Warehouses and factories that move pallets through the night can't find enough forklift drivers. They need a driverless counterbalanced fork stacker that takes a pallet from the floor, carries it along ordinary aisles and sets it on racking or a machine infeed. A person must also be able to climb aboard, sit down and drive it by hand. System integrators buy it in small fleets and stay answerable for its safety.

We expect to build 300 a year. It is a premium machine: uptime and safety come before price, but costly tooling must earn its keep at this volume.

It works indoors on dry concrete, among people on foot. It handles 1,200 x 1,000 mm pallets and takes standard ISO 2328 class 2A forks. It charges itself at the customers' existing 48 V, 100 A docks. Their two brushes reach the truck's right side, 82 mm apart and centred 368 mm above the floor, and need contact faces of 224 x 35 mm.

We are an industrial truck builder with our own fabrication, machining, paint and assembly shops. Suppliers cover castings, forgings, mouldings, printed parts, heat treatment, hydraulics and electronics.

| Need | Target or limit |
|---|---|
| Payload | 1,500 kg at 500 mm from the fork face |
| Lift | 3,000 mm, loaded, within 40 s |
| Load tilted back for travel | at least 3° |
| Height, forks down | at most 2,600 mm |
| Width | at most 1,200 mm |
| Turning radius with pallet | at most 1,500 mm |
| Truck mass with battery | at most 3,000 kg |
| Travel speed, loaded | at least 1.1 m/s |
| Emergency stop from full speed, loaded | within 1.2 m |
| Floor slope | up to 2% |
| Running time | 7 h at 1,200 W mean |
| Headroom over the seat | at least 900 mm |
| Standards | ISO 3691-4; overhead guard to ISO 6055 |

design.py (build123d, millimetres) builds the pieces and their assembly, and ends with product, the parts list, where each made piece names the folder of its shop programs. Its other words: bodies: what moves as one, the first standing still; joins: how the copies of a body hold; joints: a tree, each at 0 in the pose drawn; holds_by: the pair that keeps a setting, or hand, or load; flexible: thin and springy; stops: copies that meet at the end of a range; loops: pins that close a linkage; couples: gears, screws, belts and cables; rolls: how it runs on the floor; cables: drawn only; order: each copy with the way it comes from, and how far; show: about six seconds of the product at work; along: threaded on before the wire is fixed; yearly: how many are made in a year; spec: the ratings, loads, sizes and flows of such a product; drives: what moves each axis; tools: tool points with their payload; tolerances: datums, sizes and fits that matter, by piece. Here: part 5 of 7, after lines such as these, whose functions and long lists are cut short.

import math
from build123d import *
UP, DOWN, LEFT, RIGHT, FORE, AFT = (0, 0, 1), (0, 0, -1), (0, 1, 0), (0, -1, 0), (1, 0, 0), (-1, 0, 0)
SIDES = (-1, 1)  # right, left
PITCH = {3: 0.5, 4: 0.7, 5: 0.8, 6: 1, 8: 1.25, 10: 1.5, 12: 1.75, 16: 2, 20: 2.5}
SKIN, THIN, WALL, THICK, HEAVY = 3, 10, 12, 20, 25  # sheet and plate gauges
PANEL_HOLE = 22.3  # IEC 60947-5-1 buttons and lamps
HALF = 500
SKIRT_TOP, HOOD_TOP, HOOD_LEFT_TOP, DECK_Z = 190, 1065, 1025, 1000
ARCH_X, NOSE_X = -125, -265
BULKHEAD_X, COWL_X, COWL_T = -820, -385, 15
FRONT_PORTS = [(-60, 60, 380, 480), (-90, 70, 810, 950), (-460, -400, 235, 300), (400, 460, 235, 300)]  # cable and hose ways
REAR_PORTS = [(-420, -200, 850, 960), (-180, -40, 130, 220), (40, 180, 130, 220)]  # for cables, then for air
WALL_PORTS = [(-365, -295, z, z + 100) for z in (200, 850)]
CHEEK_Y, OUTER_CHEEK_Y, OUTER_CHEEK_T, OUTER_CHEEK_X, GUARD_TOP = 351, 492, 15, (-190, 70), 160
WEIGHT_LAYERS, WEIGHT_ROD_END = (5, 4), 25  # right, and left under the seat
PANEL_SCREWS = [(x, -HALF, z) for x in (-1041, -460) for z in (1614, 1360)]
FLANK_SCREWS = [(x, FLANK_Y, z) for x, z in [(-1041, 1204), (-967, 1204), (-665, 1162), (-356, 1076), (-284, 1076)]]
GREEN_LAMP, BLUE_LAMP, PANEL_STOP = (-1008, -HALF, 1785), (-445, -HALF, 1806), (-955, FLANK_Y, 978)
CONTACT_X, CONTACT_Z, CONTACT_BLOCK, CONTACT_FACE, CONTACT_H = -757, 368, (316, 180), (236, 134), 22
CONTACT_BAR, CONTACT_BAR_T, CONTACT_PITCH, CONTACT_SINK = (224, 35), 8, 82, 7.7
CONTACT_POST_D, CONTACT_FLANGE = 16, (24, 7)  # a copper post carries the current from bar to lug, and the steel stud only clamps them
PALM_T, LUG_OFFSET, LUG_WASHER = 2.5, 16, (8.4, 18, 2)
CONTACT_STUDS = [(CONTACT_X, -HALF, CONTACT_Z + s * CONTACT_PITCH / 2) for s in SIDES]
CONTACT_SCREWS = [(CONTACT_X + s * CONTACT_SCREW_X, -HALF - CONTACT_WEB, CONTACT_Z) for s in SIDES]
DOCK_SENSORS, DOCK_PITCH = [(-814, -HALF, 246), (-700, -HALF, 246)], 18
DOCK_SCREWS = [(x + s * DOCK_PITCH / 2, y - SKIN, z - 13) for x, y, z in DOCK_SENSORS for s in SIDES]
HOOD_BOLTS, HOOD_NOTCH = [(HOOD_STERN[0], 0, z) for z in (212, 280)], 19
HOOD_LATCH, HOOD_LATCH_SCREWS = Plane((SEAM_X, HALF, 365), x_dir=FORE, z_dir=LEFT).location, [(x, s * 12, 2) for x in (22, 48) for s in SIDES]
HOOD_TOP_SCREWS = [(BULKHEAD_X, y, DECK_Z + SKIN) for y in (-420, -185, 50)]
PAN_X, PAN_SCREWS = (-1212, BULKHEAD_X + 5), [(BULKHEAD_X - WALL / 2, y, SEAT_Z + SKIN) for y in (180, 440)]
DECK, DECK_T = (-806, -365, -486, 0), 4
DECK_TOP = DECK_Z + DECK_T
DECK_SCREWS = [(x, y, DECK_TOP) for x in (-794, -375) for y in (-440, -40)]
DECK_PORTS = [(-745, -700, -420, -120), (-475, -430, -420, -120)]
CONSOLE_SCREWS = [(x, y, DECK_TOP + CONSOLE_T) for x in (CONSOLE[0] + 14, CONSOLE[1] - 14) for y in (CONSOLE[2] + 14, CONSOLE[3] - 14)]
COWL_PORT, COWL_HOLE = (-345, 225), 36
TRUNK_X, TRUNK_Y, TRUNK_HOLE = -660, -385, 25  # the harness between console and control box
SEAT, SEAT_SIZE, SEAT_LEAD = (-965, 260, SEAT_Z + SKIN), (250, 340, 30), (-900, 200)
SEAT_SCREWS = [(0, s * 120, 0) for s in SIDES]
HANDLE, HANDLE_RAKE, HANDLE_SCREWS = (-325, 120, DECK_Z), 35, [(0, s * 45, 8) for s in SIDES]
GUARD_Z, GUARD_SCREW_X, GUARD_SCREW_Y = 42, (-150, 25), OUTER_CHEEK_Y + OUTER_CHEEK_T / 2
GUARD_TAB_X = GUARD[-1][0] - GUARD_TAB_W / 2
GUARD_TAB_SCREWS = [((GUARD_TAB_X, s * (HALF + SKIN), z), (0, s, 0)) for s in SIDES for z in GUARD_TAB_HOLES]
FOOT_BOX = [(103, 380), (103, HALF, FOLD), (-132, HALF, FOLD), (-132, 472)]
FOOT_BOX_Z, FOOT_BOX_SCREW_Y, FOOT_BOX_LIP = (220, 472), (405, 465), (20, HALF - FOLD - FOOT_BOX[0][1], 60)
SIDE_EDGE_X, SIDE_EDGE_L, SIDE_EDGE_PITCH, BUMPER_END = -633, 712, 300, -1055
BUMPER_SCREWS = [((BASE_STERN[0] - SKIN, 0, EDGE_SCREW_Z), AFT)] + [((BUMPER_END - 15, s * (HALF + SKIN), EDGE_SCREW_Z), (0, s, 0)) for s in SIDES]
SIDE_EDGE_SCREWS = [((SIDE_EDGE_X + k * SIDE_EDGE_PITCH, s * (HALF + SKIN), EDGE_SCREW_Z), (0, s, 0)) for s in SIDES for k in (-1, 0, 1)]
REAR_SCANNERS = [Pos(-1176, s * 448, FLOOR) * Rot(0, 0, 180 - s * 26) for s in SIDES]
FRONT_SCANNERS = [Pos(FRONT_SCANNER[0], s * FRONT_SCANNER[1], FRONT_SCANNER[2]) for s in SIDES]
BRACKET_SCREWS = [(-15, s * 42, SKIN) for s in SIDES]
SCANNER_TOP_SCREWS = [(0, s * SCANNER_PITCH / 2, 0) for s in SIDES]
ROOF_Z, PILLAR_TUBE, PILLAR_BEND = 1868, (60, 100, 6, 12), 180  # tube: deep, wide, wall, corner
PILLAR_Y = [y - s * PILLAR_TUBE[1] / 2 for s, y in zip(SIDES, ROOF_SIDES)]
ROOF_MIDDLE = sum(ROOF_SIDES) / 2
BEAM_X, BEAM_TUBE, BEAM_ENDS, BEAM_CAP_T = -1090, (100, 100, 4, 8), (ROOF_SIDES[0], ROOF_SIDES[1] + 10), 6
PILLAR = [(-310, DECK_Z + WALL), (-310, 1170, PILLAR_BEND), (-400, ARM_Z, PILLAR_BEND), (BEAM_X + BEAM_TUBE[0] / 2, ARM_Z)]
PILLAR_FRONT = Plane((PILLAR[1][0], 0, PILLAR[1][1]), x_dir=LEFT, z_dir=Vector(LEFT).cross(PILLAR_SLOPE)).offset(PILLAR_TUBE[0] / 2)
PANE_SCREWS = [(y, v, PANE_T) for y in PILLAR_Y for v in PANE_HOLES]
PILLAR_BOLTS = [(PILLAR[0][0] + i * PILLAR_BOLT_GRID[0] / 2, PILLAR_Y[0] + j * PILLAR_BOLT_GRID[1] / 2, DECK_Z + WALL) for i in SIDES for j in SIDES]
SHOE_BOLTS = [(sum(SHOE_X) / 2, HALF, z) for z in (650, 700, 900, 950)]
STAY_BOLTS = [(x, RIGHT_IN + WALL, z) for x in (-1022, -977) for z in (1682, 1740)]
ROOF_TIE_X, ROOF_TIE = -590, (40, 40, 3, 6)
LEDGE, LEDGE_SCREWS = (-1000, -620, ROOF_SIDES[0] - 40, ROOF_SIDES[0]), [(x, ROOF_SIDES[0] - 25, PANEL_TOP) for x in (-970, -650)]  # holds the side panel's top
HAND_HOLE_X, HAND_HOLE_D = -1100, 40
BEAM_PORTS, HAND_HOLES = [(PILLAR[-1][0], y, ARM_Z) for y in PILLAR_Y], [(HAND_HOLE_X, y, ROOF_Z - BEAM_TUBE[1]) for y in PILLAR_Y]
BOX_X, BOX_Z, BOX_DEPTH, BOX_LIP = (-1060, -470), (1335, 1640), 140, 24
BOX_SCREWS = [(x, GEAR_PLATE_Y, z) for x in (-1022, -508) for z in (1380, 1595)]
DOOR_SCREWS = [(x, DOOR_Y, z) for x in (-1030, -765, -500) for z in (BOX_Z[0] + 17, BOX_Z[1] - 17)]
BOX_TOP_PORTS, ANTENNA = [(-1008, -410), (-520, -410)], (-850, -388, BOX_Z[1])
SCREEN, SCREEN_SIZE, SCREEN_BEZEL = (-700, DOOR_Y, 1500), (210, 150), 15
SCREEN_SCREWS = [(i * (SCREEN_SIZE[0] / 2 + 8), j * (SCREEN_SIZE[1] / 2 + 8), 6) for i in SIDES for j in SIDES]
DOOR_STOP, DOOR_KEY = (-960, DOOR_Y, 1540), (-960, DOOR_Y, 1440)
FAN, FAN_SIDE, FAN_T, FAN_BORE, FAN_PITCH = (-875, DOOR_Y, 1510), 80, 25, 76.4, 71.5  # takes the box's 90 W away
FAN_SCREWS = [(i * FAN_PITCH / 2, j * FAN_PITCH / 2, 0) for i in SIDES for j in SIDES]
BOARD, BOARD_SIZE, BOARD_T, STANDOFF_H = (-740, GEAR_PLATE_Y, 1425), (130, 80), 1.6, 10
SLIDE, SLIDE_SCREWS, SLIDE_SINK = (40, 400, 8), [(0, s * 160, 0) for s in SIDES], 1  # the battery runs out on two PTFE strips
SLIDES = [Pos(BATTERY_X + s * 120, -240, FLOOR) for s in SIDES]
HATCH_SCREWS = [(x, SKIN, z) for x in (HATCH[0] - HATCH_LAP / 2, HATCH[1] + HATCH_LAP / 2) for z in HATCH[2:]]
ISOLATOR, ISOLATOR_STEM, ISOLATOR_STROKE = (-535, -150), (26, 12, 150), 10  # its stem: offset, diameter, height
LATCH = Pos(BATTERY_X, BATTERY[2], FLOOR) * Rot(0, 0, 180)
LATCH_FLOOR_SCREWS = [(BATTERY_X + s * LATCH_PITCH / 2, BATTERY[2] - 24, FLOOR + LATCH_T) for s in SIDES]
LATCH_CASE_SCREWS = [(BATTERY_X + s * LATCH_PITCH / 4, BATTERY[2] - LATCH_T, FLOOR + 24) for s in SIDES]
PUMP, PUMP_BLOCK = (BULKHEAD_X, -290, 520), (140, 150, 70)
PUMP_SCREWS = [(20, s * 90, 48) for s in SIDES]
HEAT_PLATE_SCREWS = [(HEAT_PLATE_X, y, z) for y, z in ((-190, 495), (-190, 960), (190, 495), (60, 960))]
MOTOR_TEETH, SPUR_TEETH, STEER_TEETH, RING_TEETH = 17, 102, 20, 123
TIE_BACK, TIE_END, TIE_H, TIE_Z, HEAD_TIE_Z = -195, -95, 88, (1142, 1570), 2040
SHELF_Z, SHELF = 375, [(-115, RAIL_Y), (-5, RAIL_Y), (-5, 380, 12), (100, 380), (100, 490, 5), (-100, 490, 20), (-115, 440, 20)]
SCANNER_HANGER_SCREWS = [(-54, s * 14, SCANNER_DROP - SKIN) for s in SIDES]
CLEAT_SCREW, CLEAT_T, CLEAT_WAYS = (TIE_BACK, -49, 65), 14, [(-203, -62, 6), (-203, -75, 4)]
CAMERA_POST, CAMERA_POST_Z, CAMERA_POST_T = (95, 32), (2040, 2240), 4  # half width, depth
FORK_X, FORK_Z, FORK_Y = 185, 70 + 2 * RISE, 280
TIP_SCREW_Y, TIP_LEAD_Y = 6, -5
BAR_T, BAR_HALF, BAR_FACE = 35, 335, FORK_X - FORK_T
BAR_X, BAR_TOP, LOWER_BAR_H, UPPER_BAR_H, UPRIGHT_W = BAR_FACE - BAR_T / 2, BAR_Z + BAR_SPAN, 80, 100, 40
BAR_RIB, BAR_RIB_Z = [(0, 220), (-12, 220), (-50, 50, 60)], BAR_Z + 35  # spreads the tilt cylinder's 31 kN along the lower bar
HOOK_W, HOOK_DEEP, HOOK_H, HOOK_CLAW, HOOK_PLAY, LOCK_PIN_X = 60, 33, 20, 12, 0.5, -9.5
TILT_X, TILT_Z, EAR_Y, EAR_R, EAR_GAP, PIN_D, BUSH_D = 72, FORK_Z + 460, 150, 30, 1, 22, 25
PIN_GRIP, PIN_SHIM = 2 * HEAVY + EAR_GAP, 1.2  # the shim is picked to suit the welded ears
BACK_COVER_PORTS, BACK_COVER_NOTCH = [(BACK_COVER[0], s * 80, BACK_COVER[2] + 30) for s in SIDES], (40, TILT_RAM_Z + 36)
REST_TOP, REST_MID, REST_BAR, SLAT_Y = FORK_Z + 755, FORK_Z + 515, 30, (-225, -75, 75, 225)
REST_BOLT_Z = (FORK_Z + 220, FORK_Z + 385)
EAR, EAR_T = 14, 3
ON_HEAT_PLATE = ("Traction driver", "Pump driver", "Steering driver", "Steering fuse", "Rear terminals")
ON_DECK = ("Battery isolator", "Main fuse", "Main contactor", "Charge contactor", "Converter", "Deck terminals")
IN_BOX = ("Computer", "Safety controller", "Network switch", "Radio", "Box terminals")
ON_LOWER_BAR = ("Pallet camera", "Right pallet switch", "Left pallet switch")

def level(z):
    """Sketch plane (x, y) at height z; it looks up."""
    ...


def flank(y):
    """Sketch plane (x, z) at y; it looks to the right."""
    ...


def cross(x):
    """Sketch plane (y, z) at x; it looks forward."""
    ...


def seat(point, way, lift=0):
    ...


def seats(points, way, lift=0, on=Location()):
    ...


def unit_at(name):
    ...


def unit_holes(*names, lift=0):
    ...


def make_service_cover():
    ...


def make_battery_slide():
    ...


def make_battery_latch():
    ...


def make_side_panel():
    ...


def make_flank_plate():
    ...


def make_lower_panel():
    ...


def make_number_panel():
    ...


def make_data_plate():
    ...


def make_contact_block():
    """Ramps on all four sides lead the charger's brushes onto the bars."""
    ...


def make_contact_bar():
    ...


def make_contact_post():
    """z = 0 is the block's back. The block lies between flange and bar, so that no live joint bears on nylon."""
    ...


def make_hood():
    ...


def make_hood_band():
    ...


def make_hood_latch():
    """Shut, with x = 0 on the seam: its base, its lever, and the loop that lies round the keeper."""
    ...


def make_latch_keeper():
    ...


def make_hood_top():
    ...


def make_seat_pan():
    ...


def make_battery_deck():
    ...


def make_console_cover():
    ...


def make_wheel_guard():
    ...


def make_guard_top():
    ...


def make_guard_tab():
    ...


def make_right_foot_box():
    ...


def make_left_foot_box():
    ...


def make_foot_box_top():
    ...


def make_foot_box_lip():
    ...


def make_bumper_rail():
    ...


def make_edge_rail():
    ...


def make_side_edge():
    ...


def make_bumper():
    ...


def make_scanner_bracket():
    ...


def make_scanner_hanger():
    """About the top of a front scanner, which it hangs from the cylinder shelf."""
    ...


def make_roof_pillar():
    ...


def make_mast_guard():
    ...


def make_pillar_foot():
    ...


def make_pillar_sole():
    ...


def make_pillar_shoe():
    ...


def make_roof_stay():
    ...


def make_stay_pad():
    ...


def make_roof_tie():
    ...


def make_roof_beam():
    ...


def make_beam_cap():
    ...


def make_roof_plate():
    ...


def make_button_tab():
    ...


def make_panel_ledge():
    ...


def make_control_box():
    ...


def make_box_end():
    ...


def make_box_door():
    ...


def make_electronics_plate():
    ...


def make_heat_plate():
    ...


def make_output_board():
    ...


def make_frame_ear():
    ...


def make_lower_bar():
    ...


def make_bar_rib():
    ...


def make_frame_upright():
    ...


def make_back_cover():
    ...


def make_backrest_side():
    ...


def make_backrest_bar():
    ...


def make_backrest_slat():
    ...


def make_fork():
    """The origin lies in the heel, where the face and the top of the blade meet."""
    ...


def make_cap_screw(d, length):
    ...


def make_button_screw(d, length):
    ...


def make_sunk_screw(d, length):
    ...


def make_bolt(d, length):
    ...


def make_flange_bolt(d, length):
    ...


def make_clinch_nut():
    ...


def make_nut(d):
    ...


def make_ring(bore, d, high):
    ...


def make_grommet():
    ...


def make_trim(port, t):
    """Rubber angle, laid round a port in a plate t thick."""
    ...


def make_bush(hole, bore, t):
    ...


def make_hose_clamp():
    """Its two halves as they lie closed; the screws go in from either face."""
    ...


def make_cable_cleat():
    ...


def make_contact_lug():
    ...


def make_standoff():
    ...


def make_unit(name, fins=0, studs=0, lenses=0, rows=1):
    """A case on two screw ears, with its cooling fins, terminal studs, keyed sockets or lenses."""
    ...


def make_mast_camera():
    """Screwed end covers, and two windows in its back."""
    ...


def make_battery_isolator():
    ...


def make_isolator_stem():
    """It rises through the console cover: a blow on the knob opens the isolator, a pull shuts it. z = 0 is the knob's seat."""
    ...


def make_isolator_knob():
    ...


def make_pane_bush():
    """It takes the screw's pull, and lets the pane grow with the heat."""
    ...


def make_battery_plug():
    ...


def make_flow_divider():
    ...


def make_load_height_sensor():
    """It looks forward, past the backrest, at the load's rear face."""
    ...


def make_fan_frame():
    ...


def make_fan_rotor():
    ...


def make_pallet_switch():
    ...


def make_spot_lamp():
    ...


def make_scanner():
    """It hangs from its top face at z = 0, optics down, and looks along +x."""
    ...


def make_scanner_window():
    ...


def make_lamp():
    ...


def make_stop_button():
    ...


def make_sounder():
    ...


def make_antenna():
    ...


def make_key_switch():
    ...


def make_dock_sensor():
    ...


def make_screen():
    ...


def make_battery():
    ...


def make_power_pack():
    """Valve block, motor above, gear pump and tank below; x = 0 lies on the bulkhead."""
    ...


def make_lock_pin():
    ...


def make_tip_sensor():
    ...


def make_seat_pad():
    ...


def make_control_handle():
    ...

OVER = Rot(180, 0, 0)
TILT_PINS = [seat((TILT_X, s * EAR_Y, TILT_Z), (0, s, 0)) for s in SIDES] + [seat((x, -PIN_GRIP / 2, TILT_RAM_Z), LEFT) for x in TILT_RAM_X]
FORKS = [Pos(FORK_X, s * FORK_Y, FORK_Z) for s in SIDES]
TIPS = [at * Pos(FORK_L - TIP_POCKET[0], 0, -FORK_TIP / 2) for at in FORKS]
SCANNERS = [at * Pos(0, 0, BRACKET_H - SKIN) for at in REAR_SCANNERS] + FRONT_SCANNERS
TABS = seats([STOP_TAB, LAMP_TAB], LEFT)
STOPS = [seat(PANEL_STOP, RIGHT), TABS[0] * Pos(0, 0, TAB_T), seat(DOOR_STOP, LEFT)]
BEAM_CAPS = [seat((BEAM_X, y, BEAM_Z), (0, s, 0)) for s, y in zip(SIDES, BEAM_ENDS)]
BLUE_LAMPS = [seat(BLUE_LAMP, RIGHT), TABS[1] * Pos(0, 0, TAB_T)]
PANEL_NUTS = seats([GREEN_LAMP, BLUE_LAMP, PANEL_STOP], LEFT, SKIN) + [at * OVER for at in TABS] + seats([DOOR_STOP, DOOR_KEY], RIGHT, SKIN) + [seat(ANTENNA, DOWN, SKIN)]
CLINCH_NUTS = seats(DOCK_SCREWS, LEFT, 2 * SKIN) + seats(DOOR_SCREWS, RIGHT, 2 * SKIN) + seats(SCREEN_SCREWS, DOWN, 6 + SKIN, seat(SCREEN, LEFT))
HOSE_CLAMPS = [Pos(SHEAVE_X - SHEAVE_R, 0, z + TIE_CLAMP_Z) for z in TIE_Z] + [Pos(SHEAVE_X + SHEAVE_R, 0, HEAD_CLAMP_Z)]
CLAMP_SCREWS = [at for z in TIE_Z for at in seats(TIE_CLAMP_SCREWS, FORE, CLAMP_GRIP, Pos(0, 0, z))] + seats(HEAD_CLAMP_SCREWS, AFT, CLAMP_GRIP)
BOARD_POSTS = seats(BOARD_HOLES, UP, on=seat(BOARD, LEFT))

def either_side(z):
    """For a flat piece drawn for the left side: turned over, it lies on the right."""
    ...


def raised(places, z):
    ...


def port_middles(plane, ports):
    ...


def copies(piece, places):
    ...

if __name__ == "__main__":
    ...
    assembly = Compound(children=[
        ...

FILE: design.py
        Location() * make_lower_bar(),  # Lower bar-1
        Pos(BAR_FACE - BAR_T, 0, BAR_RIB_Z) * make_bar_rib(),  # Bar rib-1
        *copies(make_frame_upright(), [Pos(0, s * (BAR_HALF - UPRIGHT_W / 2), 0) for s in SIDES]),  # Frame upright
        Location() * make_back_cover(),  # Back cover-1
        *copies(make_frame_ear(), [Pos(TILT_X, s * (EAR_Y + PIN_GRIP - HEAVY / 2), TILT_Z) for s in SIDES]),  # Frame ear
        *copies(make_ring(PIN_D + 0.02, BUSH_D + 0.06, HEAVY), raised(TILT_PINS[:2], HEAVY + EAR_GAP)),  # Tilt bush
        *copies(make_backrest_side(), [Pos(0, s * (BAR_HALF + THIN / 2), 0) for s in SIDES]),  # Backrest side
        *copies(make_backrest_bar(), [Pos(FORK_X - REST_BAR / 2 - 1, 0, z) for z in (REST_MID, REST_TOP)]),  # Backrest bar
        *copies(make_backrest_slat(), [Pos(FORK_X - REST_BAR / 2 - 1, y, REST_MID) for y in SLAT_Y]),  # Backrest slat
        *copies(make_flange_bolt(12, 30), [seat((BAR_X, s * (BAR_HALF + THIN), z), (0, s, 0)) for s in SIDES for z in REST_BOLT_Z]),  # Backrest bolt
        *copies(make_fork(), FORKS),  # Fork
        *copies(make_lock_pin(), [Pos(BAR_FACE + LOCK_PIN_X, s * FORK_Y, BAR_TOP + HOOK_H) for s in SIDES]),  # Lock pin
        *copies(make_tip_sensor(), TIPS),  # Tip sensor
        *copies(make_cap_screw(4, 30), [at * seat((22, TIP_SCREW_Y, 0), FORE) for at in TIPS]),  # Tip screw
        *copies(make_roof_pillar(), [Pos(0, y, 0) for y in PILLAR_Y]),  # Roof pillar
        Pos(PILLAR[0][0], PILLAR_Y[0], DECK_Z) * make_pillar_foot(),  # Pillar foot-1
        Pos(PILLAR[0][0], PILLAR_Y[1], DECK_Z) * make_pillar_sole(),  # Pillar sole-1
        Location() * make_pillar_shoe(),  # Pillar shoe-1
        Location() * make_roof_stay(),  # Roof stay-1
        Location() * make_stay_pad(),  # Stay pad-1
        Pos(ROOF_TIE_X, ROOF_MIDDLE, ROOF_Z - ROOF_TIE[1] / 2) * make_roof_tie(),  # Roof tie-1
        Location() * make_roof_beam(),  # Roof beam-1
        *copies(make_beam_cap(), BEAM_CAPS),  # Beam cap
        Location() * make_roof_plate(),  # Roof plate-1
        *copies(make_button_tab(), TABS),  # Button tab
        Location() * make_panel_ledge(),  # Panel ledge-1
        *copies(make_flange_bolt(10, 25), seats(PILLAR_BOLTS, UP)),  # Pillar bolt
        *copies(make_flange_bolt(16, 30), seats(SHOE_BOLTS, LEFT)),  # Shoe bolt
        *copies(make_flange_bolt(10, 20), seats(STAY_BOLTS, LEFT)),  # Stay bolt
        PILLAR_FRONT.location * make_mast_guard(),  # Mast guard-1
        *copies(make_pane_bush(), seats(PANE_SCREWS, UP, on=PILLAR_FRONT.location)),  # Pane bush
        *copies(make_button_screw(6, 12), seats(PANE_SCREWS, UP, 1.6, PILLAR_FRONT.location)),  # Pane screw
        Location() * make_side_panel(),  # Side panel-1
        Location() * make_flank_plate(),  # Flank plate-1
        Location() * make_lower_panel(),  # Lower panel-1
        Location() * make_number_panel(),  # Number panel-1
        Location() * make_data_plate(),  # Data plate-1
        *copies(make_ring(8.4, 16, 1.6), seats(PANEL_SCREWS + FLANK_SCREWS, RIGHT)),  # Panel washer
        *copies(make_cap_screw(8, 14), seats(PANEL_SCREWS, RIGHT, 1.6)),  # Panel screw
        *copies(make_cap_screw(8, 16), seats(FLANK_SCREWS, RIGHT, 1.6)),  # Flank screw
        *copies(make_button_screw(6, 12), seats(LEDGE_SCREWS, UP)),  # Ledge screw
        seat((CONTACT_X, -HALF, CONTACT_Z), RIGHT) * make_contact_block(),  # Contact block-1
        *copies(make_contact_bar(), seats(CONTACT_STUDS, RIGHT, CONTACT_H - CONTACT_SINK)),  # Contact bar
        *copies(make_sunk_screw(8, 45), seats(CONTACT_STUDS, RIGHT, CONTACT_H - CONTACT_SINK + CONTACT_BAR_T)),  # Contact stud
        *copies(make_contact_post(), seats(CONTACT_STUDS, LEFT)),  # Contact post
        *copies(make_contact_lug(), seats(CONTACT_STUDS, LEFT, CONTACT_FLANGE[1])),  # Contact lug
        *copies(make_ring(*LUG_WASHER), seats(CONTACT_STUDS, LEFT, CONTACT_FLANGE[1] + PALM_T)),  # Lug washer
        *copies(make_nut(8), seats(CONTACT_STUDS, LEFT, CONTACT_FLANGE[1] + PALM_T + LUG_WASHER[2])),  # Contact nut
        *copies(make_ring(8.4, 16, 1.6), seats(CONTACT_SCREWS, RIGHT)),  # Contact washer
        *copies(make_bolt(8, 30), seats(CONTACT_SCREWS, RIGHT, 1.6)),  # Contact block screw
        *copies(make_dock_sensor(), seats(DOCK_SENSORS, RIGHT)),  # Dock sensor
        *copies(make_button_screw(4, 8), seats(DOCK_SCREWS, RIGHT)),  # Dock screw
        Location() * make_hood(),  # Hood-1
        Location() * make_hood_band(),  # Hood band-1
        HOOD_LATCH * make_hood_latch(),  # Hood latch-1
        HOOD_LATCH * make_latch_keeper(),  # Latch keeper-1
        *copies(make_button_screw(5, 10), seats(HOOD_LATCH_SCREWS, UP, on=HOOD_LATCH)),  # Hood latch screw
        Location() * make_hood_top(),  # Hood top-1
        Location() * make_seat_pan(),  # Seat pan-1
        *copies(make_button_screw(6, 12), seats(PAN_SCREWS, UP)),  # Pan screw
        *copies(make_cap_screw(8, 16), seats(HOOD_BOLTS, AFT, 4)),  # Hood screw
        *copies(make_ring(8.4, 21, 4), seats(HOOD_BOLTS, AFT)),  # Hood washer
        *copies(make_button_screw(6, 12), seats(HOOD_TOP_SCREWS, UP)),  # Hood top screw
        Pos(SEAT) * make_seat_pad(),  # Seat pad-1
        *copies(make_button_screw(6, 12), seats(SEAT_SCREWS, DOWN, SKIN, Pos(SEAT))),  # Seat screw
        Pos(HANDLE) * make_control_handle(),  # Control handle-1
        *copies(make_bolt(8, 20), seats(HANDLE_SCREWS, UP, on=Pos(HANDLE))),  # Handle screw
        Location() * make_battery_deck(),  # Battery deck-1
        *copies(make_button_screw(6, 12), seats(DECK_SCREWS, UP)),  # Deck screw
        Location() * make_console_cover(),  # Console cover-1
        *copies(make_ring(4.3, 9, 0.8), seats(CONSOLE_SCREWS, UP)),  # Console washer
        *copies(make_button_screw(4, 8), seats(CONSOLE_SCREWS, UP, 0.8)),  # Console screw

        *copies(make_wheel_guard(), either_side((GUARD_Z + GUARD_TOP) / 2)),  # Wheel guard
        *copies(make_guard_top(), either_side(GUARD_TOP - SKIN / 2)),  # Guard top
        *copies(make_button_screw(6, 12), [Pos(x, s * GUARD_SCREW_Y, GUARD_TOP) for s in SIDES for x in GUARD_SCREW_X]),  # Guard screw
        *copies(make_guard_tab(), [Pos(GUARD_TAB_X, s * (HALF + SKIN / 2), 0) for s in SIDES]),  # Guard tab
        *copies(make_button_screw(6, 12), [seat(*screw) for screw in GUARD_TAB_SCREWS]),  # Guard tab screw
        Location() * make_right_foot_box(),  # Right foot box-1
        Location() * make_left_foot_box(),  # Left foot box-1
        *copies(make_foot_box_top(), either_side(FOOT_BOX_Z[1] - SKIN / 2)),  # Foot box top
        *copies(make_foot_box_lip(), [at * Pos(*FOOT_BOX[0]) for at in either_side(FOOT_BOX_Z[1] - FOOT_BOX_LIP[2] / 2)]),  # Foot box lip
        *copies(make_button_screw(6, 12), seats([(FOOT_BOX[0][0], s * y, SHELF_Z + HEAVY / 2) for s in SIDES for y in FOOT_BOX_SCREW_Y], FORE)),  # Foot box screw
        Location() * make_bumper_rail(),  # Bumper rail-1
        *copies(make_edge_rail(), [Pos(SIDE_EDGE_X, s * HALF, 0) * Rot(0, 0, 90 - 90 * s) for s in SIDES]),  # Edge rail
        *copies(make_button_screw(6, 12), [seat(*screw) for screw in BUMPER_SCREWS]),  # Bumper screw
        *copies(make_button_screw(6, 12), [seat(*screw) for screw in SIDE_EDGE_SCREWS]),  # Edge screw
        Location() * make_bumper(),  # Bumper-1
        *copies(make_side_edge(), [Pos(SIDE_EDGE_X, s * HALF, 0) * Rot(0, 0, 90 - 90 * s) for s in SIDES]),  # Side edge
        *copies(make_scanner_bracket(), REAR_SCANNERS),  # Scanner bracket
        *copies(make_button_screw(6, 12), [p for at in REAR_SCANNERS for p in seats(BRACKET_SCREWS, UP, on=at)]),  # Bracket screw
        *copies(make_scanner_hanger(), FRONT_SCANNERS),  # Scanner hanger
        *copies(make_button_screw(6, 12), [p for at in FRONT_SCANNERS for p in seats(SCANNER_HANGER_SCREWS, DOWN, on=at)]),  # Hanger screw
        *copies(make_scanner(), SCANNERS),  # Scanner
        *copies(make_scanner_window(), SCANNERS),  # Scanner window
        *copies(make_button_screw(4, 8), [p for at in SCANNERS[:2] for p in seats(SCANNER_TOP_SCREWS, UP, SKIN, at)]),  # Rear scanner screw
        *copies(make_button_screw(4, 8), [p for at in SCANNERS[2:] for p in seats(SCANNER_TOP_SCREWS, UP, SKIN, at)]),  # Front scanner screw
        *copies(make_lamp(), [seat(GREEN_LAMP, RIGHT), BEAM_CAPS[1] * Pos(0, 0, BEAM_CAP_T)]),  # Status lamp
        *copies(make_lamp(), BLUE_LAMPS),  # Blue lamp
        BEAM_CAPS[0] * Pos(0, 0, BEAM_CAP_T) * make_sounder(),  # Sounder-1
        *copies(make_stop_button(), raised(STOPS, 1)),  # Stop button
        *copies(make_ring(PANEL_HOLE, 60, 1), STOPS),  # Stop legend
        seat(DOOR_KEY, LEFT) * make_key_switch(),  # Key switch-1
        Pos(ANTENNA) * make_antenna(),  # Antenna-1
        *copies(make_nut(22), PANEL_NUTS),  # Panel nut
        Location() * make_control_box(),  # Control box-1
        *copies(make_box_end(), [Pos(x, 0, 0) for x in (BOX_X[0], BOX_X[1] - SKIN)]),  # Box end
        Location() * make_box_door(),  # Box door-1
        Location() * make_electronics_plate(),  # Electronics plate-1
        *copies(make_cap_screw(6, 16), seats(BOX_SCREWS, LEFT)),  # Box screw
        *copies(make_button_screw(4, 8), seats(DOOR_SCREWS, LEFT)),  # Door screw
        *copies(make_grommet(), [Pos(TRUNK_X, TRUNK_Y, BOX_Z[0] + SKIN)] + [Pos(x, y, BOX_Z[1]) for x, y in BOX_TOP_PORTS] + seats(BACK_COVER_PORTS, AFT)),  # Grommet
        seat(SCREEN, LEFT) * make_screen(),  # Screen-1
        *copies(make_button_screw(4, 12), seats(SCREEN_SCREWS, UP, on=seat(SCREEN, LEFT))),  # Screen screw
        *copies(make_clinch_nut(), CLINCH_NUTS),  # Clinch nut
        seat(FAN, LEFT, -SKIN - FAN_T) * make_fan_frame(),  # Fan frame-1
        seat(FAN, LEFT, -SKIN - FAN_T) * make_fan_rotor(),  # Fan rotor-1
        *copies(make_button_screw(4, 12), seats(FAN_SCREWS, UP, on=seat(FAN, LEFT))),  # Fan screw
        *copies(make_nut(4), seats(FAN_SCREWS, DOWN, SKIN + 4, seat(FAN, LEFT))),  # Fan nut
        seat(BOARD, LEFT, STANDOFF_H) * make_output_board(),  # Output board-1
        *copies(make_standoff(), BOARD_POSTS),  # Standoff
        *copies(make_cap_screw(3, 6), raised(BOARD_POSTS, STANDOFF_H + BOARD_T)),  # Board screw
        Location() * make_battery(),  # Battery-1
        *copies(make_battery_slide(), SLIDES),  # Battery slide
        *copies(make_sunk_screw(5, 16), [p for at in SLIDES for p in seats(SLIDE_SCREWS, UP, SLIDE[2] - SLIDE_SINK, at)]),  # Slide screw
        Location() * make_service_cover(),  # Service cover-1
        *copies(make_button_screw(6, 12), seats(HATCH_SCREWS, LEFT)),  # Service cover screw
        LATCH * make_battery_latch(),  # Battery latch-1
        *copies(make_flange_bolt(8, 16), seats(LATCH_FLOOR_SCREWS, UP)),  # Latch floor bolt
        *copies(make_flange_bolt(8, 16), seats(LATCH_CASE_SCREWS, RIGHT)),  # Latch case bolt
        Pos(PUMP) * make_power_pack(),  # Power pack-1
        *copies(make_bolt(10, 30), seats(PUMP_SCREWS, FORE, on=Pos(PUMP))),  # Pump bolt
        Location() * make_heat_plate(),  # Heat plate-1
        *copies(make_flange_bolt(8, 20), seats(HEAT_PLATE_SCREWS, AFT)),  # Heat plate bolt
        unit_at("Traction driver") * make_unit("Traction driver", studs=5),  # Traction driver-1
        unit_at("Pump driver") * make_unit("Pump driver", studs=4),  # Pump driver-1
        unit_at("Steering driver") * make_unit("Steering driver"),  # Steering driver-1
        unit_at("Steering fuse") * make_unit("Steering fuse", studs=2),  # Steering fuse-1
        unit_at("Battery isolator") * make_battery_isolator(),  # Battery isolator-1
        unit_at("Battery isolator") * Pos(0, *ISOLATOR_STEM[::2]) * make_isolator_stem(),  # Isolator stem-1
        unit_at("Battery isolator") * Pos(0, *ISOLATOR_STEM[::2]) * make_isolator_knob(),  # Isolator knob-1
        unit_at("Battery plug") * make_battery_plug(),  # Battery plug-1
        *copies(make_cap_screw(4, 10), unit_holes("Battery plug", lift=EAR_T)),  # Plug screw
        unit_at("Main fuse") * make_unit("Main fuse", studs=2),  # Main fuse-1
        unit_at("Main contactor") * make_unit("Main contactor", studs=2),  # Main contactor-1
        unit_at("Charge contactor") * make_unit("Charge contactor", studs=2, rows=2),  # Charge contactor-1
        unit_at("Converter") * make_unit("Converter", fins=6),  # Converter-1
        unit_at("Deck terminals") * make_unit("Deck terminals"),  # Deck terminals-1
        unit_at("Computer") * make_unit("Computer", fins=10),  # Computer-1
        unit_at("Safety controller") * make_unit("Safety controller"),  # Safety controller-1
        unit_at("Network switch") * make_unit("Network switch"),  # Network switch-1
        unit_at("Radio") * make_unit("Radio"),  # Radio-1
        unit_at("Box terminals") * make_unit("Box terminals"),  # Box terminals-1
        unit_at("Rear terminals") * make_unit("Rear terminals"),  # Rear terminals-1
        unit_at("Front terminals") * make_unit("Front terminals"),  # Front terminals-1
        unit_at("Mast camera") * make_mast_camera(),  # Mast camera-1
        unit_at("Rear camera") * make_unit("Rear camera", lenses=2),  # Rear camera-1
        unit_at("Height encoder") * make_unit("Height encoder"),  # Height encoder-1
        unit_at("Mast switch") * make_unit("Mast switch"),  # Mast switch-1
        unit_at("Load height sensor") * make_load_height_sensor(),  # Load height sensor-1
        unit_at("Flow divider") * make_flow_divider(),  # Flow divider-1
        unit_at("Pallet camera") * make_unit("Pallet camera", lenses=2),  # Pallet camera-1
        unit_at("Inclinometer hub") * make_unit("Inclinometer hub"),  # Inclinometer hub-1
        unit_at("Spot lamp") * make_spot_lamp(),  # Spot lamp-1
        *copies(make_pallet_switch(), [unit_at(name) for name in ON_LOWER_BAR[1:]]),  # Pallet switch
        *copies(make_cap_screw(4, 10), unit_holes(*ON_HEAT_PLATE, lift=EAR_T)),  # Driver screw
        *copies(make_cap_screw(4, 8), unit_holes(*ON_DECK, lift=EAR_T)),  # Deck unit screw
        *copies(make_cap_screw(4, 8), unit_holes(*IN_BOX, lift=EAR_T)),  # Box unit screw
        *copies(make_cap_screw(4, 8), unit_holes("Rear camera", "Spot lamp", lift=EAR_T)),  # Beam unit screw
        *copies(make_cap_screw(4, 8), unit_holes("Mast camera", "Height encoder", "Flow divider", "Mast switch", lift=EAR_T)),  # Mast unit screw
        *copies(make_cap_screw(4, 10), unit_holes("Front terminals", lift=EAR_T)),  # Terminal screw
        *copies(make_cap_screw(4, 10), unit_holes("Load height sensor", lift=EAR_T)),  # Arm unit screw
        *copies(make_cap_screw(4, 10), unit_holes(*ON_LOWER_BAR, lift=EAR_T)),  # Bar unit screw
        *copies(make_cap_screw(4, 10), unit_holes("Inclinometer hub", lift=EAR_T)),  # Hub screw
        *copies(make_hose_clamp(), HOSE_CLAMPS),  # Hose clamp
        *copies(make_cap_screw(6, 45), CLAMP_SCREWS),  # Hose clamp screw
        *copies(make_cable_cleat(), [Pos(0, 0, z) for z in TIE_Z]),  # Cable cleat
        *copies(make_cap_screw(4, 20), [seat(Vector(CLEAT_SCREW) + (0, 0, z), AFT, CLEAT_T) for z in TIE_Z]),  # Cleat screw
        *copies(make_trim(FRONT_PORTS[0], WALL), port_middles(cross(NOSE_X), FRONT_PORTS[:1])),  # Hose port trim
        *copies(make_trim(FRONT_PORTS[1], WALL), port_middles(cross(NOSE_X), FRONT_PORTS[1:2])),  # Harness port trim
        *copies(make_trim(FRONT_PORTS[2], WALL), port_middles(cross(NOSE_X), FRONT_PORTS[2:])),  # Foot port trim
        *copies(make_trim(REAR_PORTS[0], WALL), port_middles(cross(BULKHEAD_X), REAR_PORTS[:1])),  # Rear port trim
        *copies(make_trim(WALL_PORTS[0], WALL), port_middles(flank(-WALL), WALL_PORTS)),  # Wall port trim
        *copies(make_trim(DECK_PORTS[0], DECK_T), port_middles(level(DECK_TOP), DECK_PORTS)),  # Deck port trim
        *copies(make_bush(TRUNK_HOLE, 21, BEAM_TUBE[2]), seats(BEAM_PORTS, AFT, BEAM_TUBE[2]) + [unit_at("Mast camera") * OVER * Pos(0, 0, CAMERA_POST_T)]),  # Cable bush
        Pos(*COWL_PORT, DECK_Z) * make_bush(COWL_HOLE, 32, COWL_T),  # Cowl bush-1
        *copies(make_bush(HAND_HOLE_D, 0, 6), seats(HAND_HOLES, DOWN)),  # Beam plug
    ])


# ======== Product
def each(name, *numbers):
    return [f"{name}-{k}" for k in numbers]


def run(name, first, last):
    return each(name, *range(first, last + 1))


def male(d, pitch, start, end):
    return [{"male": True, "d": d, "pitch": pitch, "from": [0, 0, start], "to": [0, 0, end]}]


def female(d, pitch, start, end):
    return [{**male(d, pitch, start, end)[0], "male": False}]


def tapped(places, d, depth):
    return [{"male": False, "d": d, "pitch": PITCH[d], "from": list(at.position), "to": list((at * Pos(0, 0, -depth)).position)} for at in places]


def join(how, these, those):
    """Joins two lists of copies in step; the shorter one is shared out evenly."""
    n = max(len(these), len(those))
    return [[these[k * len(these) // n], those[k * len(those) // n], how] for k in range(n)]


def put(names, way=None, travel=80):
    return {"put": names, "from": way, "travel": travel} if way else {"put": names}


def sideways(names, travel=80, way=1):
    """Two steps: the first half of the copies comes from the right, the rest from the left (way = -1: from the middle)."""
    half = len(names) // 2
    return [put(names[:half], (0, -way, 0), travel), put(names[half:], (0, way, 0), travel)]


def group(name, *steps):
    return {"group": name, "steps": list(steps)}


def rollers(numbers, way):
    return [put(each("Roller inner", *numbers) + each("Roller outer", *numbers), way, 45), *[put(each(name, *numbers),
          way, 20) for name in ("Roller circlip", "Pad shim", "Wear pad")]]


# Welds are MAG fillets, stitched on sheet and along the mast's rails and ties. Screws carry a dry thread lock patch; the shaft nuts, pistons, stop pin and mast dowels get liquid lock.
# The gear lid lies on flange sealant, and oil stands up to the spur gears; neither is drawn
JOINS = [
    *join("weld", ["Front bulkhead-1", "Rear bulkhead-1", "Centre wall-1", "Right frame-1", "Left frame-1", "Skirt-1", "Bay wall-1", "Bay wall-2", "Mast cheek-1",
          "Mast cheek-2", "Outer cheek-1", "Outer cheek-2", "Arch plate-1", "Arch plate-2", "Battery guide-1", "Battery guide-2", "Trim weight-1",
          "Guard post-1", "Guard post-2"], ["Base plate-1"]),
    *join("weld", ["Centre wall-1", "Right frame-1", "Left frame-1", "Cowl-1", "Mast cheek-1", "Mast cheek-2"], ["Front bulkhead-1"]),
    *join("weld", ["Centre wall-1", "Right frame-1", "Left frame-1", "Deck rail-1", "Bay wall-1", "Bay wall-2", "Step-1"], ["Rear bulkhead-1"]),
    *join("weld", ["Step-1", "Cowl-1"], ["Centre wall-1"]), *join("weld", ["Step-1"], ["Left frame-1"]), *join("weld", ["Hood post-1"], ["Skirt-1"]),
    *join("weld", ["Arch plate-1", "Arch plate-2"], ["Mast cheek-1", "Mast cheek-2"]), *join("weld", ["Arch plate-1", "Arch plate-2"], ["Outer cheek-1",
          "Outer cheek-2"]),
    *[j for rail in ["Outer rail-1", "Outer rail-2"] for j in join("weld", ["Mast tie-1", "Mast tie-2", "Head tie-1", "Foot beam-1", "Anchor shelf-1"], [rail])],
    *[j for names in (["Mast brace-1", "Mast brace-2"], ["Cylinder shelf-1", "Cylinder shelf-2"], ["Clamp block-1", "Clamp block-2"]) for j in join("weld", names,
          ["Outer rail-1", "Outer rail-2"])],
    *join("weld", ["Anchor shelf-1"], ["Mast tie-2"]), *join("weld", ["Camera shelf-1"], ["Camera post-1"]),
    *join("weld", ["Roller stub-1", "Roller stub-2"], ["Head block-1", "Head block-2"]), *join("weld", run("Roller stub", 3, 6),
          ["Carriage plate-1", "Carriage plate-2"]), *join("weld", ["Foot stub-1", "Foot stub-2"], ["Inner web-1", "Inner web-2"]),
    *join("weld", ["Cylinder base-1", "Cylinder base-2"], ["Cylinder tube-1", "Cylinder tube-2"]),
          *join("weld", ["Cylinder collar-1", "Cylinder collar-2"], ["Cylinder tube-1", "Cylinder tube-2"]),
    *join("weld", run("Inner flange", 1, 4), ["Inner web-1", "Inner web-2"]), *join("weld", ["Inner flange-1", "Inner flange-3"], ["Inner tie-1"]),
    *join("weld", [*run("Inner flange", 1, 4), "Inner web-1", "Inner web-2", "Cap band-1", "Cap rib-1", *run("Sheave hanger", 1, 6)], ["Cap plate-1"]),
    *[j for names in (["Inner web-1", "Inner web-2"], ["Cap plate-1"]) for j in join("weld", run("Top stop", 1, 2), names)],
    *[j for plate in ["Carriage plate-1", "Carriage plate-2"] for j in join("weld", ["Carriage head-1", "Chain plate-1", "Tilt beam-1"], [plate])],
    *join("weld", ["Carriage ear-1", "Carriage ear-2"], ["Carriage head-1"]), *join("weld", run("Cylinder lug", 1, 2), ["Tilt beam-1"]),
    *[j for base in ["Lower bar-1", "Bar rib-1"] for j in join("weld", ["Frame lug-1", "Frame lug-2"], [base])],
    *join("weld", ["Frame upright-1", "Frame upright-2", "Frame ear-1", "Frame ear-2"], ["Upper bar-1"]),
          *join("weld", ["Frame upright-1", "Frame upright-2", "Bar rib-1"], ["Lower bar-1"]),
    *join("weld", ["Upper bar-1", "Lower bar-1", "Frame upright-1", "Frame upright-2"], ["Back cover-1"]),
    *[j for bar in ["Backrest bar-1", "Backrest bar-2"] for j in join("weld", ["Backrest side-1", "Backrest side-2", *run("Backrest slat", 1, 4)], [bar])],
    *[j for names in (["Pillar foot-1", "Pillar sole-1"], ["Roof tie-1"], ["Roof beam-1"], ["Roof plate-1"]) for j in join("weld", names, ["Roof pillar-1",
          "Roof pillar-2"])],
    *join("weld", ["Roof pillar-2", "Pillar sole-1", "Button tab-1"], ["Pillar shoe-1"]), *join("weld", ["Stay pad-1"], ["Roof stay-1"]),
    *join("weld", ["Beam cap-1", "Beam cap-2", "Roof stay-1", "Roof plate-1"], ["Roof beam-1"]), *join("weld", ["Button tab-2"], ["Roof pillar-2"]),
          *join("weld", ["Panel ledge-1"], ["Roof pillar-1"]), *join("weld", ["Box end-1", "Box end-2"], ["Control box-1"]),
    *join("weld", ["Hood top-1", "Seat pan-1", "Hood-1"], ["Hood band-1"]), *join("weld", ["Hood top-1"], ["Seat pan-1"]),
    *join("weld", ["Latch keeper-1"], ["Hood-1"]), *join("weld", ["Lower panel-1"], ["Flank plate-1"]),
    *[j for name in ("Guard top", "Guard tab") for j in join("weld", run(name, 1, 2), ["Wheel guard-1", "Wheel guard-2"])],
    *[j for name in ("Foot box top", "Foot box lip") for j in join("weld", run(name, 1, 2), ["Right foot box-1", "Left foot box-1"])],
    *join("press", run("Load bearing outer", 1, 4), ["Load hub-1", "Load hub-2"]), *join("press", run("Sheave bearing outer", 1, 6),
          ["Chain sheave-1", "Hose pulley-1", "Chain sheave-2"]),
    *join("press", ["Wheel bearing cup-1", "Cover bearing cup-1"], ["Gear case-1", "Side cover-1"]),
          *join("press", ["Wheel shaft seal-1", "Lid dowel-1", "Lid dowel-2"], ["Gear case-1"]),
    *join("press", ["Pinion bearing cup-1", "Pinion bearing cup-2"], ["Bearing retainer-1"]),
    *join("press", ["Wheel bearing cone-1", "Cover bearing cone-1"], ["Wheel shaft-1"]), *join("press", ["Pinion bearing cone-1", "Pinion bearing cone-2"],
          ["Bevel pinion-1"]),
    *join("press", run("Motor bearing inner", 1, 2), ["Motor pinion-1"]),
          *join("press", [*run("Motor bearing outer", 1, 2), "Input seal-1", "Steering stop pin-1"], ["Gear lid-1"]),
    *join("press", ["Steering stop post-1", "Steering stop post-2"], ["Drive plate-1"]), *join("press", run("Wear pad", 1, 8), [*run("Roller stub", 1, 6),
          "Foot stub-1", "Foot stub-2"]),
    *join("press", ["Rod guide-1", "Rod guide-2"], ["Gland-1", "Gland-2"]), *join("press", ["Rod wiper-1", "Rod wiper-2"], ["Gland-1", "Gland-2"]),
          *join("press", ["Tilt bush-1", "Tilt bush-2"], ["Frame ear-1", "Frame ear-2"]),
    *join("press", run("Mast dowel", 1, 4), ["Mast cheek-1", "Mast cheek-2"]),
    *join("press", run("Tilt pin", 1, 4), ["Carriage ear-1", "Carriage ear-2", "Cylinder lug-1", "Frame lug-1"]),
    *join("press", run("Clinch nut", 1, 4), ["Lower panel-1"]), *join("press", run("Clinch nut", 5, 10), ["Control box-1"]),
          *join("press", run("Clinch nut", 11, 14), ["Box door-1"]),
    *join("press", run("Cable bush", 1, 3), ["Roof beam-1", "Roof beam-1", "Camera shelf-1"]), *join("press", ["Beam plug-1", "Beam plug-2"], ["Roof beam-1"]),
          *join("press", ["Cowl bush-1"], ["Cowl-1"]),
    *join("glue", ["Hose port trim-1", "Harness port trim-1", "Foot port trim-1", "Foot port trim-2"], ["Front bulkhead-1"]),
          *join("glue", ["Rear port trim-1"], ["Rear bulkhead-1"]),
    *join("glue", ["Wall port trim-1", "Wall port trim-2"], ["Centre wall-1"]), *join("glue", ["Deck port trim-1", "Deck port trim-2"], ["Battery deck-1"]),
    *join("snap", run("Pin circlip", 1, 4), run("Tilt pin", 1, 4)), *join("snap", ["Sheave circlip-1", "Sheave circlip-2"], ["Sheave shaft-1"]),  # they spring into their grooves
    *join("glue", ["Number panel-1", "Data plate-1", "Step mat-1", "Bumper-1", "Side edge-1", "Side edge-2"], ["Right frame-1", "Lower panel-1", "Step-1",
          "Bumper rail-1", "Edge rail-1", "Edge rail-2"]),
    # These six are on acrylic foam tape, whose 0.6 mm isn't drawn
]

CHASSIS_STEPS = [
    put(["Base plate-1"]), put(["Trim weight-1"], UP), put(["Rear bulkhead-1", "Front bulkhead-1"], UP, 250), put(["Centre wall-1"], UP, 950),
          put(["Bay wall-1", "Bay wall-2", "Battery guide-1", "Battery guide-2"], UP, 950), put(["Mast cheek-1", "Mast cheek-2"], UP, 950),
    put(["Arch plate-1", "Arch plate-2", "Guard post-1", "Guard post-2"], UP, 900), *sideways(["Outer cheek-1", "Outer cheek-2"]), put(["Step-1"], LEFT, 520), put(["Cowl-1", "Deck rail-1"], UP),
          *sideways(["Right frame-1", "Left frame-1"]),
    put(["Skirt-1"], AFT, 300), put(["Hood post-1"], AFT),
    *[step for k, s in zip((1, 2), SIDES) for step in (
        group(f"load wheel {k}", put(each("Load hub", k) + each("Load tyre", k)), put(each("Bearing spacer", k), LEFT),
              *[put(each("Load bearing inner", n) + each("Load bearing outer", n), (0, way, 0), 40) for n, way in ((2 * k - 1, -s), (2 * k, s))],
              put(each("Wheel spacer", k), (0, -s, 0), 40),
              put(each("Wheel brake body", k) + each("Wheel brake disc", k), (0, s, 0)), put(run("Disc screw", 4 * k - 3, 4 * k), (0, -s, 0))),
        put([f"@load wheel {k}"], FORE, 250))],
    *sideways(["Load axle-1", "Load axle-2"], 180), put(["Axle keeper-1", "Axle keeper-2"], AFT, 20), *sideways(run("Keeper bolt", 1, 4)),
    *sideways(run("Wheel brake screw", 1, 8)),
]
DRIVE_STEPS = [
    group("cage", put(["Bearing retainer-1"]), put(["Pinion bearing cup-1"], DOWN), put(["Pinion bearing cup-2"], UP)),
    group("bevel shaft", put(["Bevel pinion-1"]), put(["Pinion shim-1"], UP, 100), put(["Pinion bearing cone-1"], UP, 100), put(["@cage"], UP, 100),
          put(["Pinion bearing cone-2"], UP), put(["Spur key-1"], FORE), put(["Spur key-2"], AFT)),
    group("motor pinion", put(["Motor pinion-1"]), put(["Motor bearing inner-1", "Motor bearing outer-1"], UP, 100)),
    group("lid", put(["Gear lid-1"]), put(["Bore circlip-1"], DOWN), put(["Bore circlip-2"], UP),
          put(["@motor pinion"], DOWN, 120), put(["Motor bearing inner-2", "Motor bearing outer-2"], UP), put(["Motor circlip-1"], UP),
          put(["Input seal-1"], UP), put(["Motor key-1"], LEFT), put(["Motor coupling-1"], UP)),
    group("side cover", put(["Side cover-1"]), put(["Cover shim-1"], RIGHT), put(["Cover bearing cup-1"], RIGHT), put(["Cover O-ring-1"], RIGHT),
          put(["Plug ring-2"], LEFT), put(["Oil plug-1"], LEFT)),
    group("gearbox", put(["Gear case-1"]), put(["Wheel shaft seal-1"], LEFT, 170), put(["Wheel bearing cup-1"], LEFT, 170), put(["Wheel shaft-1"], RIGHT, 240),
          put(["Wheel bearing cone-1"], LEFT, 170),
          put(["Crown spacer-1"], LEFT, 150), put(["Crown shim-1"], LEFT, 150), *[{"put": [key], "path": [[0, 0, -10 * s], [0, 120, 0]]} for key,
          s in zip(["Crown key-1", "Crown key-2"], SIDES)],
          put(["@bevel shaft"], UP, 120), put(["Crown wheel-1"], LEFT, 120),
          put(["Cover bearing cone-1"], LEFT), put(["Shaft nut-1"], LEFT), put(["@side cover"], LEFT), put(run("Cover screw", 1, 8), LEFT),
          put(["Lid dowel-1", "Lid dowel-2"], UP), put(run("Retainer screw", 1, 4), UP),
          put(["Spur gear-1"], UP), put(["Pinion nut-1"], UP), put(["@lid"], UP), put([*run("Lid screw", 1, 6),
          "Plug ring-1", "Steering stop pin-1"], UP, 120), put(["Breather plug-1", "Steering gear-1"], UP),
          put(["Drive hub-1", "Drive tyre-1"], RIGHT, 150), put(run("Wheel bolt", 1, 5), RIGHT)),
    group("traction motor", put(["Traction stator-1", "Traction rotor-1"]), put(["Motor key-2", "Brake key-1"], FORE, 120),
          put(["Brake body-1", "Brake disc-1"], UP), put(run("Brake screw", 1, 3), UP),
          put(["Traction encoder-1"], UP), put(["Encoder screw-1", "Encoder screw-2"], UP)),
    group("steering motor", put(["Steering motor-1", "Steering output-1"]), put(["Steering key-1"], list(Vector(FORE).rotate(Axis.Z, 180 / STEER_TEETH))),
          put(["Steering pinion-1"], DOWN), put(["Steering circlip-1"], DOWN)),
    group("drive unit", put(["Drive plate-1"]), put(["Slewing outer-1", "Slewing inner-1"], DOWN), put(run("Slewing screw", 1, 6), DOWN),
          put(["Steering stop post-1", "Steering stop post-2", "Zero switch-1"], UP), put(["Switch nut-1"], UP), put(["@gearbox"], DOWN),
          put(run("Ring screw", 1, 6), UP, 120), put(["@steering motor"], UP, 120), put(run("Steering motor screw", 1, 4), UP, 260),
          put(["@traction motor"], UP, 400), put(run("Motor screw", 1, 4), UP, 330)),
    put(["@drive unit"], UP, 1700), put(run("Drive bolt", 1, 8), UP),
    put([*run("Weight rod", 1, 2), *run("Short weight rod", 1, 2)], UP, 1000), *[put([slab], UP, 1600) for slab in run("Counterweight", 1, sum(WEIGHT_LAYERS))],
    put(run("Weight washer", 1, 4), UP), put(run("Weight nut", 1, 4), UP),
]
POWER_STEPS = [
    put(["Hose port trim-1", "Harness port trim-1", "Foot port trim-1", "Foot port trim-2"], FORE, 400),
          {"put": ["Rear port trim-1"], "path": [[100, 0, 0], [0, 0, 300]]},
    {"put": ["Wall port trim-1", "Wall port trim-2"], "path": [[0, -40, 0], [-150, 0, 0], [0, 0, 900]]}, put(["Cowl bush-1"], UP),
    group("drivers", put(["Heat plate-1"]), put(["Traction driver-1", "Pump driver-1", "Steering driver-1", "Steering fuse-1", "Rear terminals-1"], AFT),
          put(run("Driver screw", 1, 10), AFT)),
    put(["@drivers"], UP, 600), {"put": run("Heat plate bolt", 1, 4), "path": [[-110, 0, 0], [0, 0, 600]]},
    {"put": ["Power pack-1"], "path": [[60, 0, 0], [0, 0, 900]]}, {"put": ["Pump bolt-1", "Pump bolt-2"], "path": [[160, 0, 0], [0, 0, 600]]},
    *[{"put": names, "path": [[-200, 0, 0], [0, 0, 300]]} for names in (["Front terminals-1"], ["Terminal screw-1", "Terminal screw-2"])],
    *[{"put": names, "path": [[0, -60, 0], [0, 0, 300]]} for names in (["Battery plug-1"], ["Plug screw-1", "Plug screw-2"])],
    put(["Battery slide-1", "Battery slide-2"], RIGHT, 500), {"put": run("Slide screw", 1, 4), "path": [[0, 0, 60], [0, -500, 0]]},
    put(["Battery-1"], RIGHT, 600), put(["Battery latch-1"], RIGHT), put(["Latch floor bolt-1", "Latch floor bolt-2"], UP, 30),
          put(["Latch case bolt-1", "Latch case bolt-2"], RIGHT),
    put(["Battery deck-1"], UP, 700), put([*run("Deck screw", 1, 4), "Deck port trim-1", "Deck port trim-2"], UP), put([f"{name}-1" for name in ON_DECK] + ["Isolator stem-1"], UP, 170),
          put(run("Deck unit screw", 1, 12), UP), put(["Console cover-1"], UP, 700), put(run("Console washer", 1, 4), UP), put(run("Console screw", 1, 4), UP),
    put(["Control handle-1"], UP), put(["Handle screw-1", "Handle screw-2"], UP, 40), put(["Step mat-1", "Isolator knob-1"], UP),
    put(["Service cover-1"], LEFT, 300), put(run("Service cover screw", 1, 4), LEFT),
]
ROOF_STEPS = [
    group("roof", put(["Roof pillar-1", "Roof pillar-2"]), put(["Pillar foot-1", "Pillar sole-1"], DOWN), put(["Roof tie-1"], UP), put(["Roof beam-1"], AFT),
          *sideways(["Beam cap-1", "Beam cap-2"]), put(["Roof plate-1"], UP), put(["Pillar shoe-1", "Button tab-2"], LEFT), put(["Roof stay-1"], DOWN),
          put(["Panel ledge-1", "Stay pad-1", "Button tab-1"], RIGHT), {"put": ["Cable bush-1", "Cable bush-2"], "path": [[-57, 0, 0], [0, 0, -200]]},
          put(["Beam plug-1", "Beam plug-2"], DOWN),
          put(["Stop legend-2"], LEFT), put(["Stop button-2", "Blue lamp-2", "Status lamp-2"], LEFT), put(["Panel nut-4", "Panel nut-5", "Sounder-1"], RIGHT),
          put(["Rear camera-1", "Spot lamp-1"], AFT), put(run("Beam unit screw", 1, 4), AFT)),
    put(["@roof"], UP, 700), put(run("Pillar bolt", 1, 4), UP, 30), put([*run("Shoe bolt", 1, 4), *run("Stay bolt", 1, 4)], LEFT),
    *[put(names, list(PILLAR_FRONT.z_dir)) for names in (["Mast guard-1"], run("Pane bush", 1, 6), run("Pane screw", 1, 6))],
]
MAST_STEPS = [
    group("carriage", put(["Carriage plate-1", "Carriage plate-2"]), put(["Tilt beam-1"], AFT), put(["Chain plate-1", "Carriage head-1"], FORE, 120),
          put(["Carriage ear-1", "Carriage ear-2", "Cylinder lug-1", "Cylinder lug-2"], FORE, 150), *sideways(run("Roller stub", 3, 6)),
          *rollers((3, 4), RIGHT), *rollers((5, 6), LEFT), put(["Anchor lock nut-3", "Anchor lock nut-4"], UP, 30),
          put(["Chain anchor-3", "Chain anchor-4"], UP, 350), put(["Anchor nut-3", "Anchor nut-4"], DOWN, 50),
          put(["Tilt barrel-1", "Tilt rod-1"], FORE, 200), put(["Tilt pin-3"], RIGHT), put(["Pin shim-3"], LEFT, 30), put(["Pin circlip-3"], LEFT, 30),
          put(["Hose clamp-3"], AFT, 150), put(["Hose clamp screw-5", "Hose clamp screw-6"], AFT, 150)),
    *[group(f"sheave {k}", put(wheel), put(each("Sheave spacer", k), LEFT),
            *[put(names, way, 30) for n, way in ((2 * k - 1, RIGHT), (2 * k, LEFT))
              for names in (each("Sheave bearing inner", n) + each("Sheave bearing outer", n), each("Sheave shim", n))])
      for k, wheel in enumerate((["Chain sheave-1"], ["Hose pulley-1"], ["Chain sheave-2"]), 1)],
    group("inner mast", put(["Inner web-1", "Inner web-2"]), *sideways(["Foot stub-1", "Foot stub-2"]), put(["Inner flange-1", "Inner flange-3"], AFT),
          put(["Inner flange-2", "Inner flange-4"], FORE), put(["Inner tie-1"], AFT), put(["Cap plate-1"], UP),
          put([*run("Sheave hanger", 1, 6), *run("Top stop", 1, 2)], DOWN), put(["Cap rib-1"], UP), put(["Cap band-1"], AFT, 200),
          put(["@sheave 1", "@sheave 2", "@sheave 3"], DOWN, 150), put(["Sheave shaft-1"], LEFT, 500),
          *sideways(["Sheave circlip-1", "Sheave circlip-2"], 20), *rollers((7,), RIGHT), *rollers((8,), LEFT), put(["@carriage"], DOWN, 1150),
          *sideways(run("Stop dog", 1, 2), 40, -1),
          *[{"put": [screw], "path": [[0, -s * 52, 0], [150, 0, 0]]} for screw, s in zip(run("Dog screw", 1, 2), SIDES)]),
    *[group(f"head roller {k}", put(each("Head block", k)), put(each("Roller stub", k), way), *rollers((k,), way)) for k, way in ((1, LEFT), (2, RIGHT))],
    *[step for k in (1, 2) for step in (
        group(f"rod {k}", put(each("Piston", k)), put(each("Piston seal", k), DOWN), put(each("Piston rod", k), UP)),
        group(f"gland {k}", put(each("Gland", k)), put(each("Rod guide", k), DOWN), put(each("Rod seal", k), UP), put(each("Rod wiper", k), UP)),
        group(f"cylinder {k}", put(each("Cylinder tube", k)), put(each("Cylinder base", k), DOWN), put(each("Cylinder collar", k), UP), put([f"@rod {k}"], UP, 1250),
              put([f"@gland {k}"], UP, 700), put(each("Port seal", k), AFT), put(each("Burst valve", k) + each("Cylinder breather", k), AFT)))],
    group("camera post", put(["Camera post-1"]), put(["Camera shelf-1"], UP), put(["Cable bush-3"], DOWN, 220)),
    *[group(f"front scanner {k}", put(each("Scanner hanger", k)), put(each("Scanner", k + 2) + each("Scanner window", k + 2), DOWN),
            put(each("Front scanner screw", 2 * k - 1, 2 * k), UP)) for k in (1, 2)],
    group("mast", put(["Outer rail-1", "Outer rail-2"]), put(["Anchor shelf-1"], AFT),
          put(["Mast tie-1", "Mast tie-2", "Head tie-1", "Foot beam-1", "Mast brace-1", "Mast brace-2"], AFT),
          *sideways(["Cylinder shelf-1", "Cylinder shelf-2"]), *sideways(["Clamp block-1", "Clamp block-2"]),
          put(["Anchor lock nut-1", "Anchor lock nut-2"], UP, 30), put(["Chain anchor-1", "Chain anchor-2"], UP, 100),
          put(["Anchor nut-1", "Anchor nut-2"], DOWN, 60), put(["Flow divider-1", "Height encoder-1"], UP), put(run("Mast unit screw", 3, 6), UP),
          put(["Hose clamp-1", "Hose clamp-2"], FORE, 200), put(run("Hose clamp screw", 1, 4), FORE, 200), put(["Cable cleat-1", "Cable cleat-2"], AFT),
          put(["Cleat screw-1", "Cleat screw-2"], AFT),
          put(["@inner mast"], UP, 1600), *[{"put": [f"@head roller {k}"], "path": [[0, 0, 200], [0, s * 150, 0]]} for k, s in zip((1, 2),
          SIDES)], *sideways(run("Head block screw", 1, 4)),
          *sideways(["@cylinder 1", "@cylinder 2"], 160), put(["Cylinder foot bolt-1", "Cylinder foot bolt-2"], DOWN), put(["Rod bolt-1", "Rod bolt-2"], UP, 140),
          *[put(each("Cylinder strap", k), (0.7, 0.7 * s, 0), 40) for k, s in zip((1, 2), SIDES)], *sideways(run("Strap bolt", 1, 4)),
          put(["@front scanner 1", "@front scanner 2", "Mast switch-1"], DOWN, 40), put([*run("Hanger screw", 1, 4), *run("Mast unit screw", 7, 8)], DOWN),
          put(["@camera post"], AFT), put(run("Post bolt", 1, 3), AFT), put(["Mast camera-1"], UP), put(["Mast unit screw-1", "Mast unit screw-2"], UP)),
    put(["@mast"], FORE, 500), put(run("Mast shim", 1, 4), FORE, 450), *sideways(run("Mast foot bolt", 1, 4)), *sideways(run("Brace bolt", 1, 4)),
    *sideways(run("Mast dowel", 1, 4)),
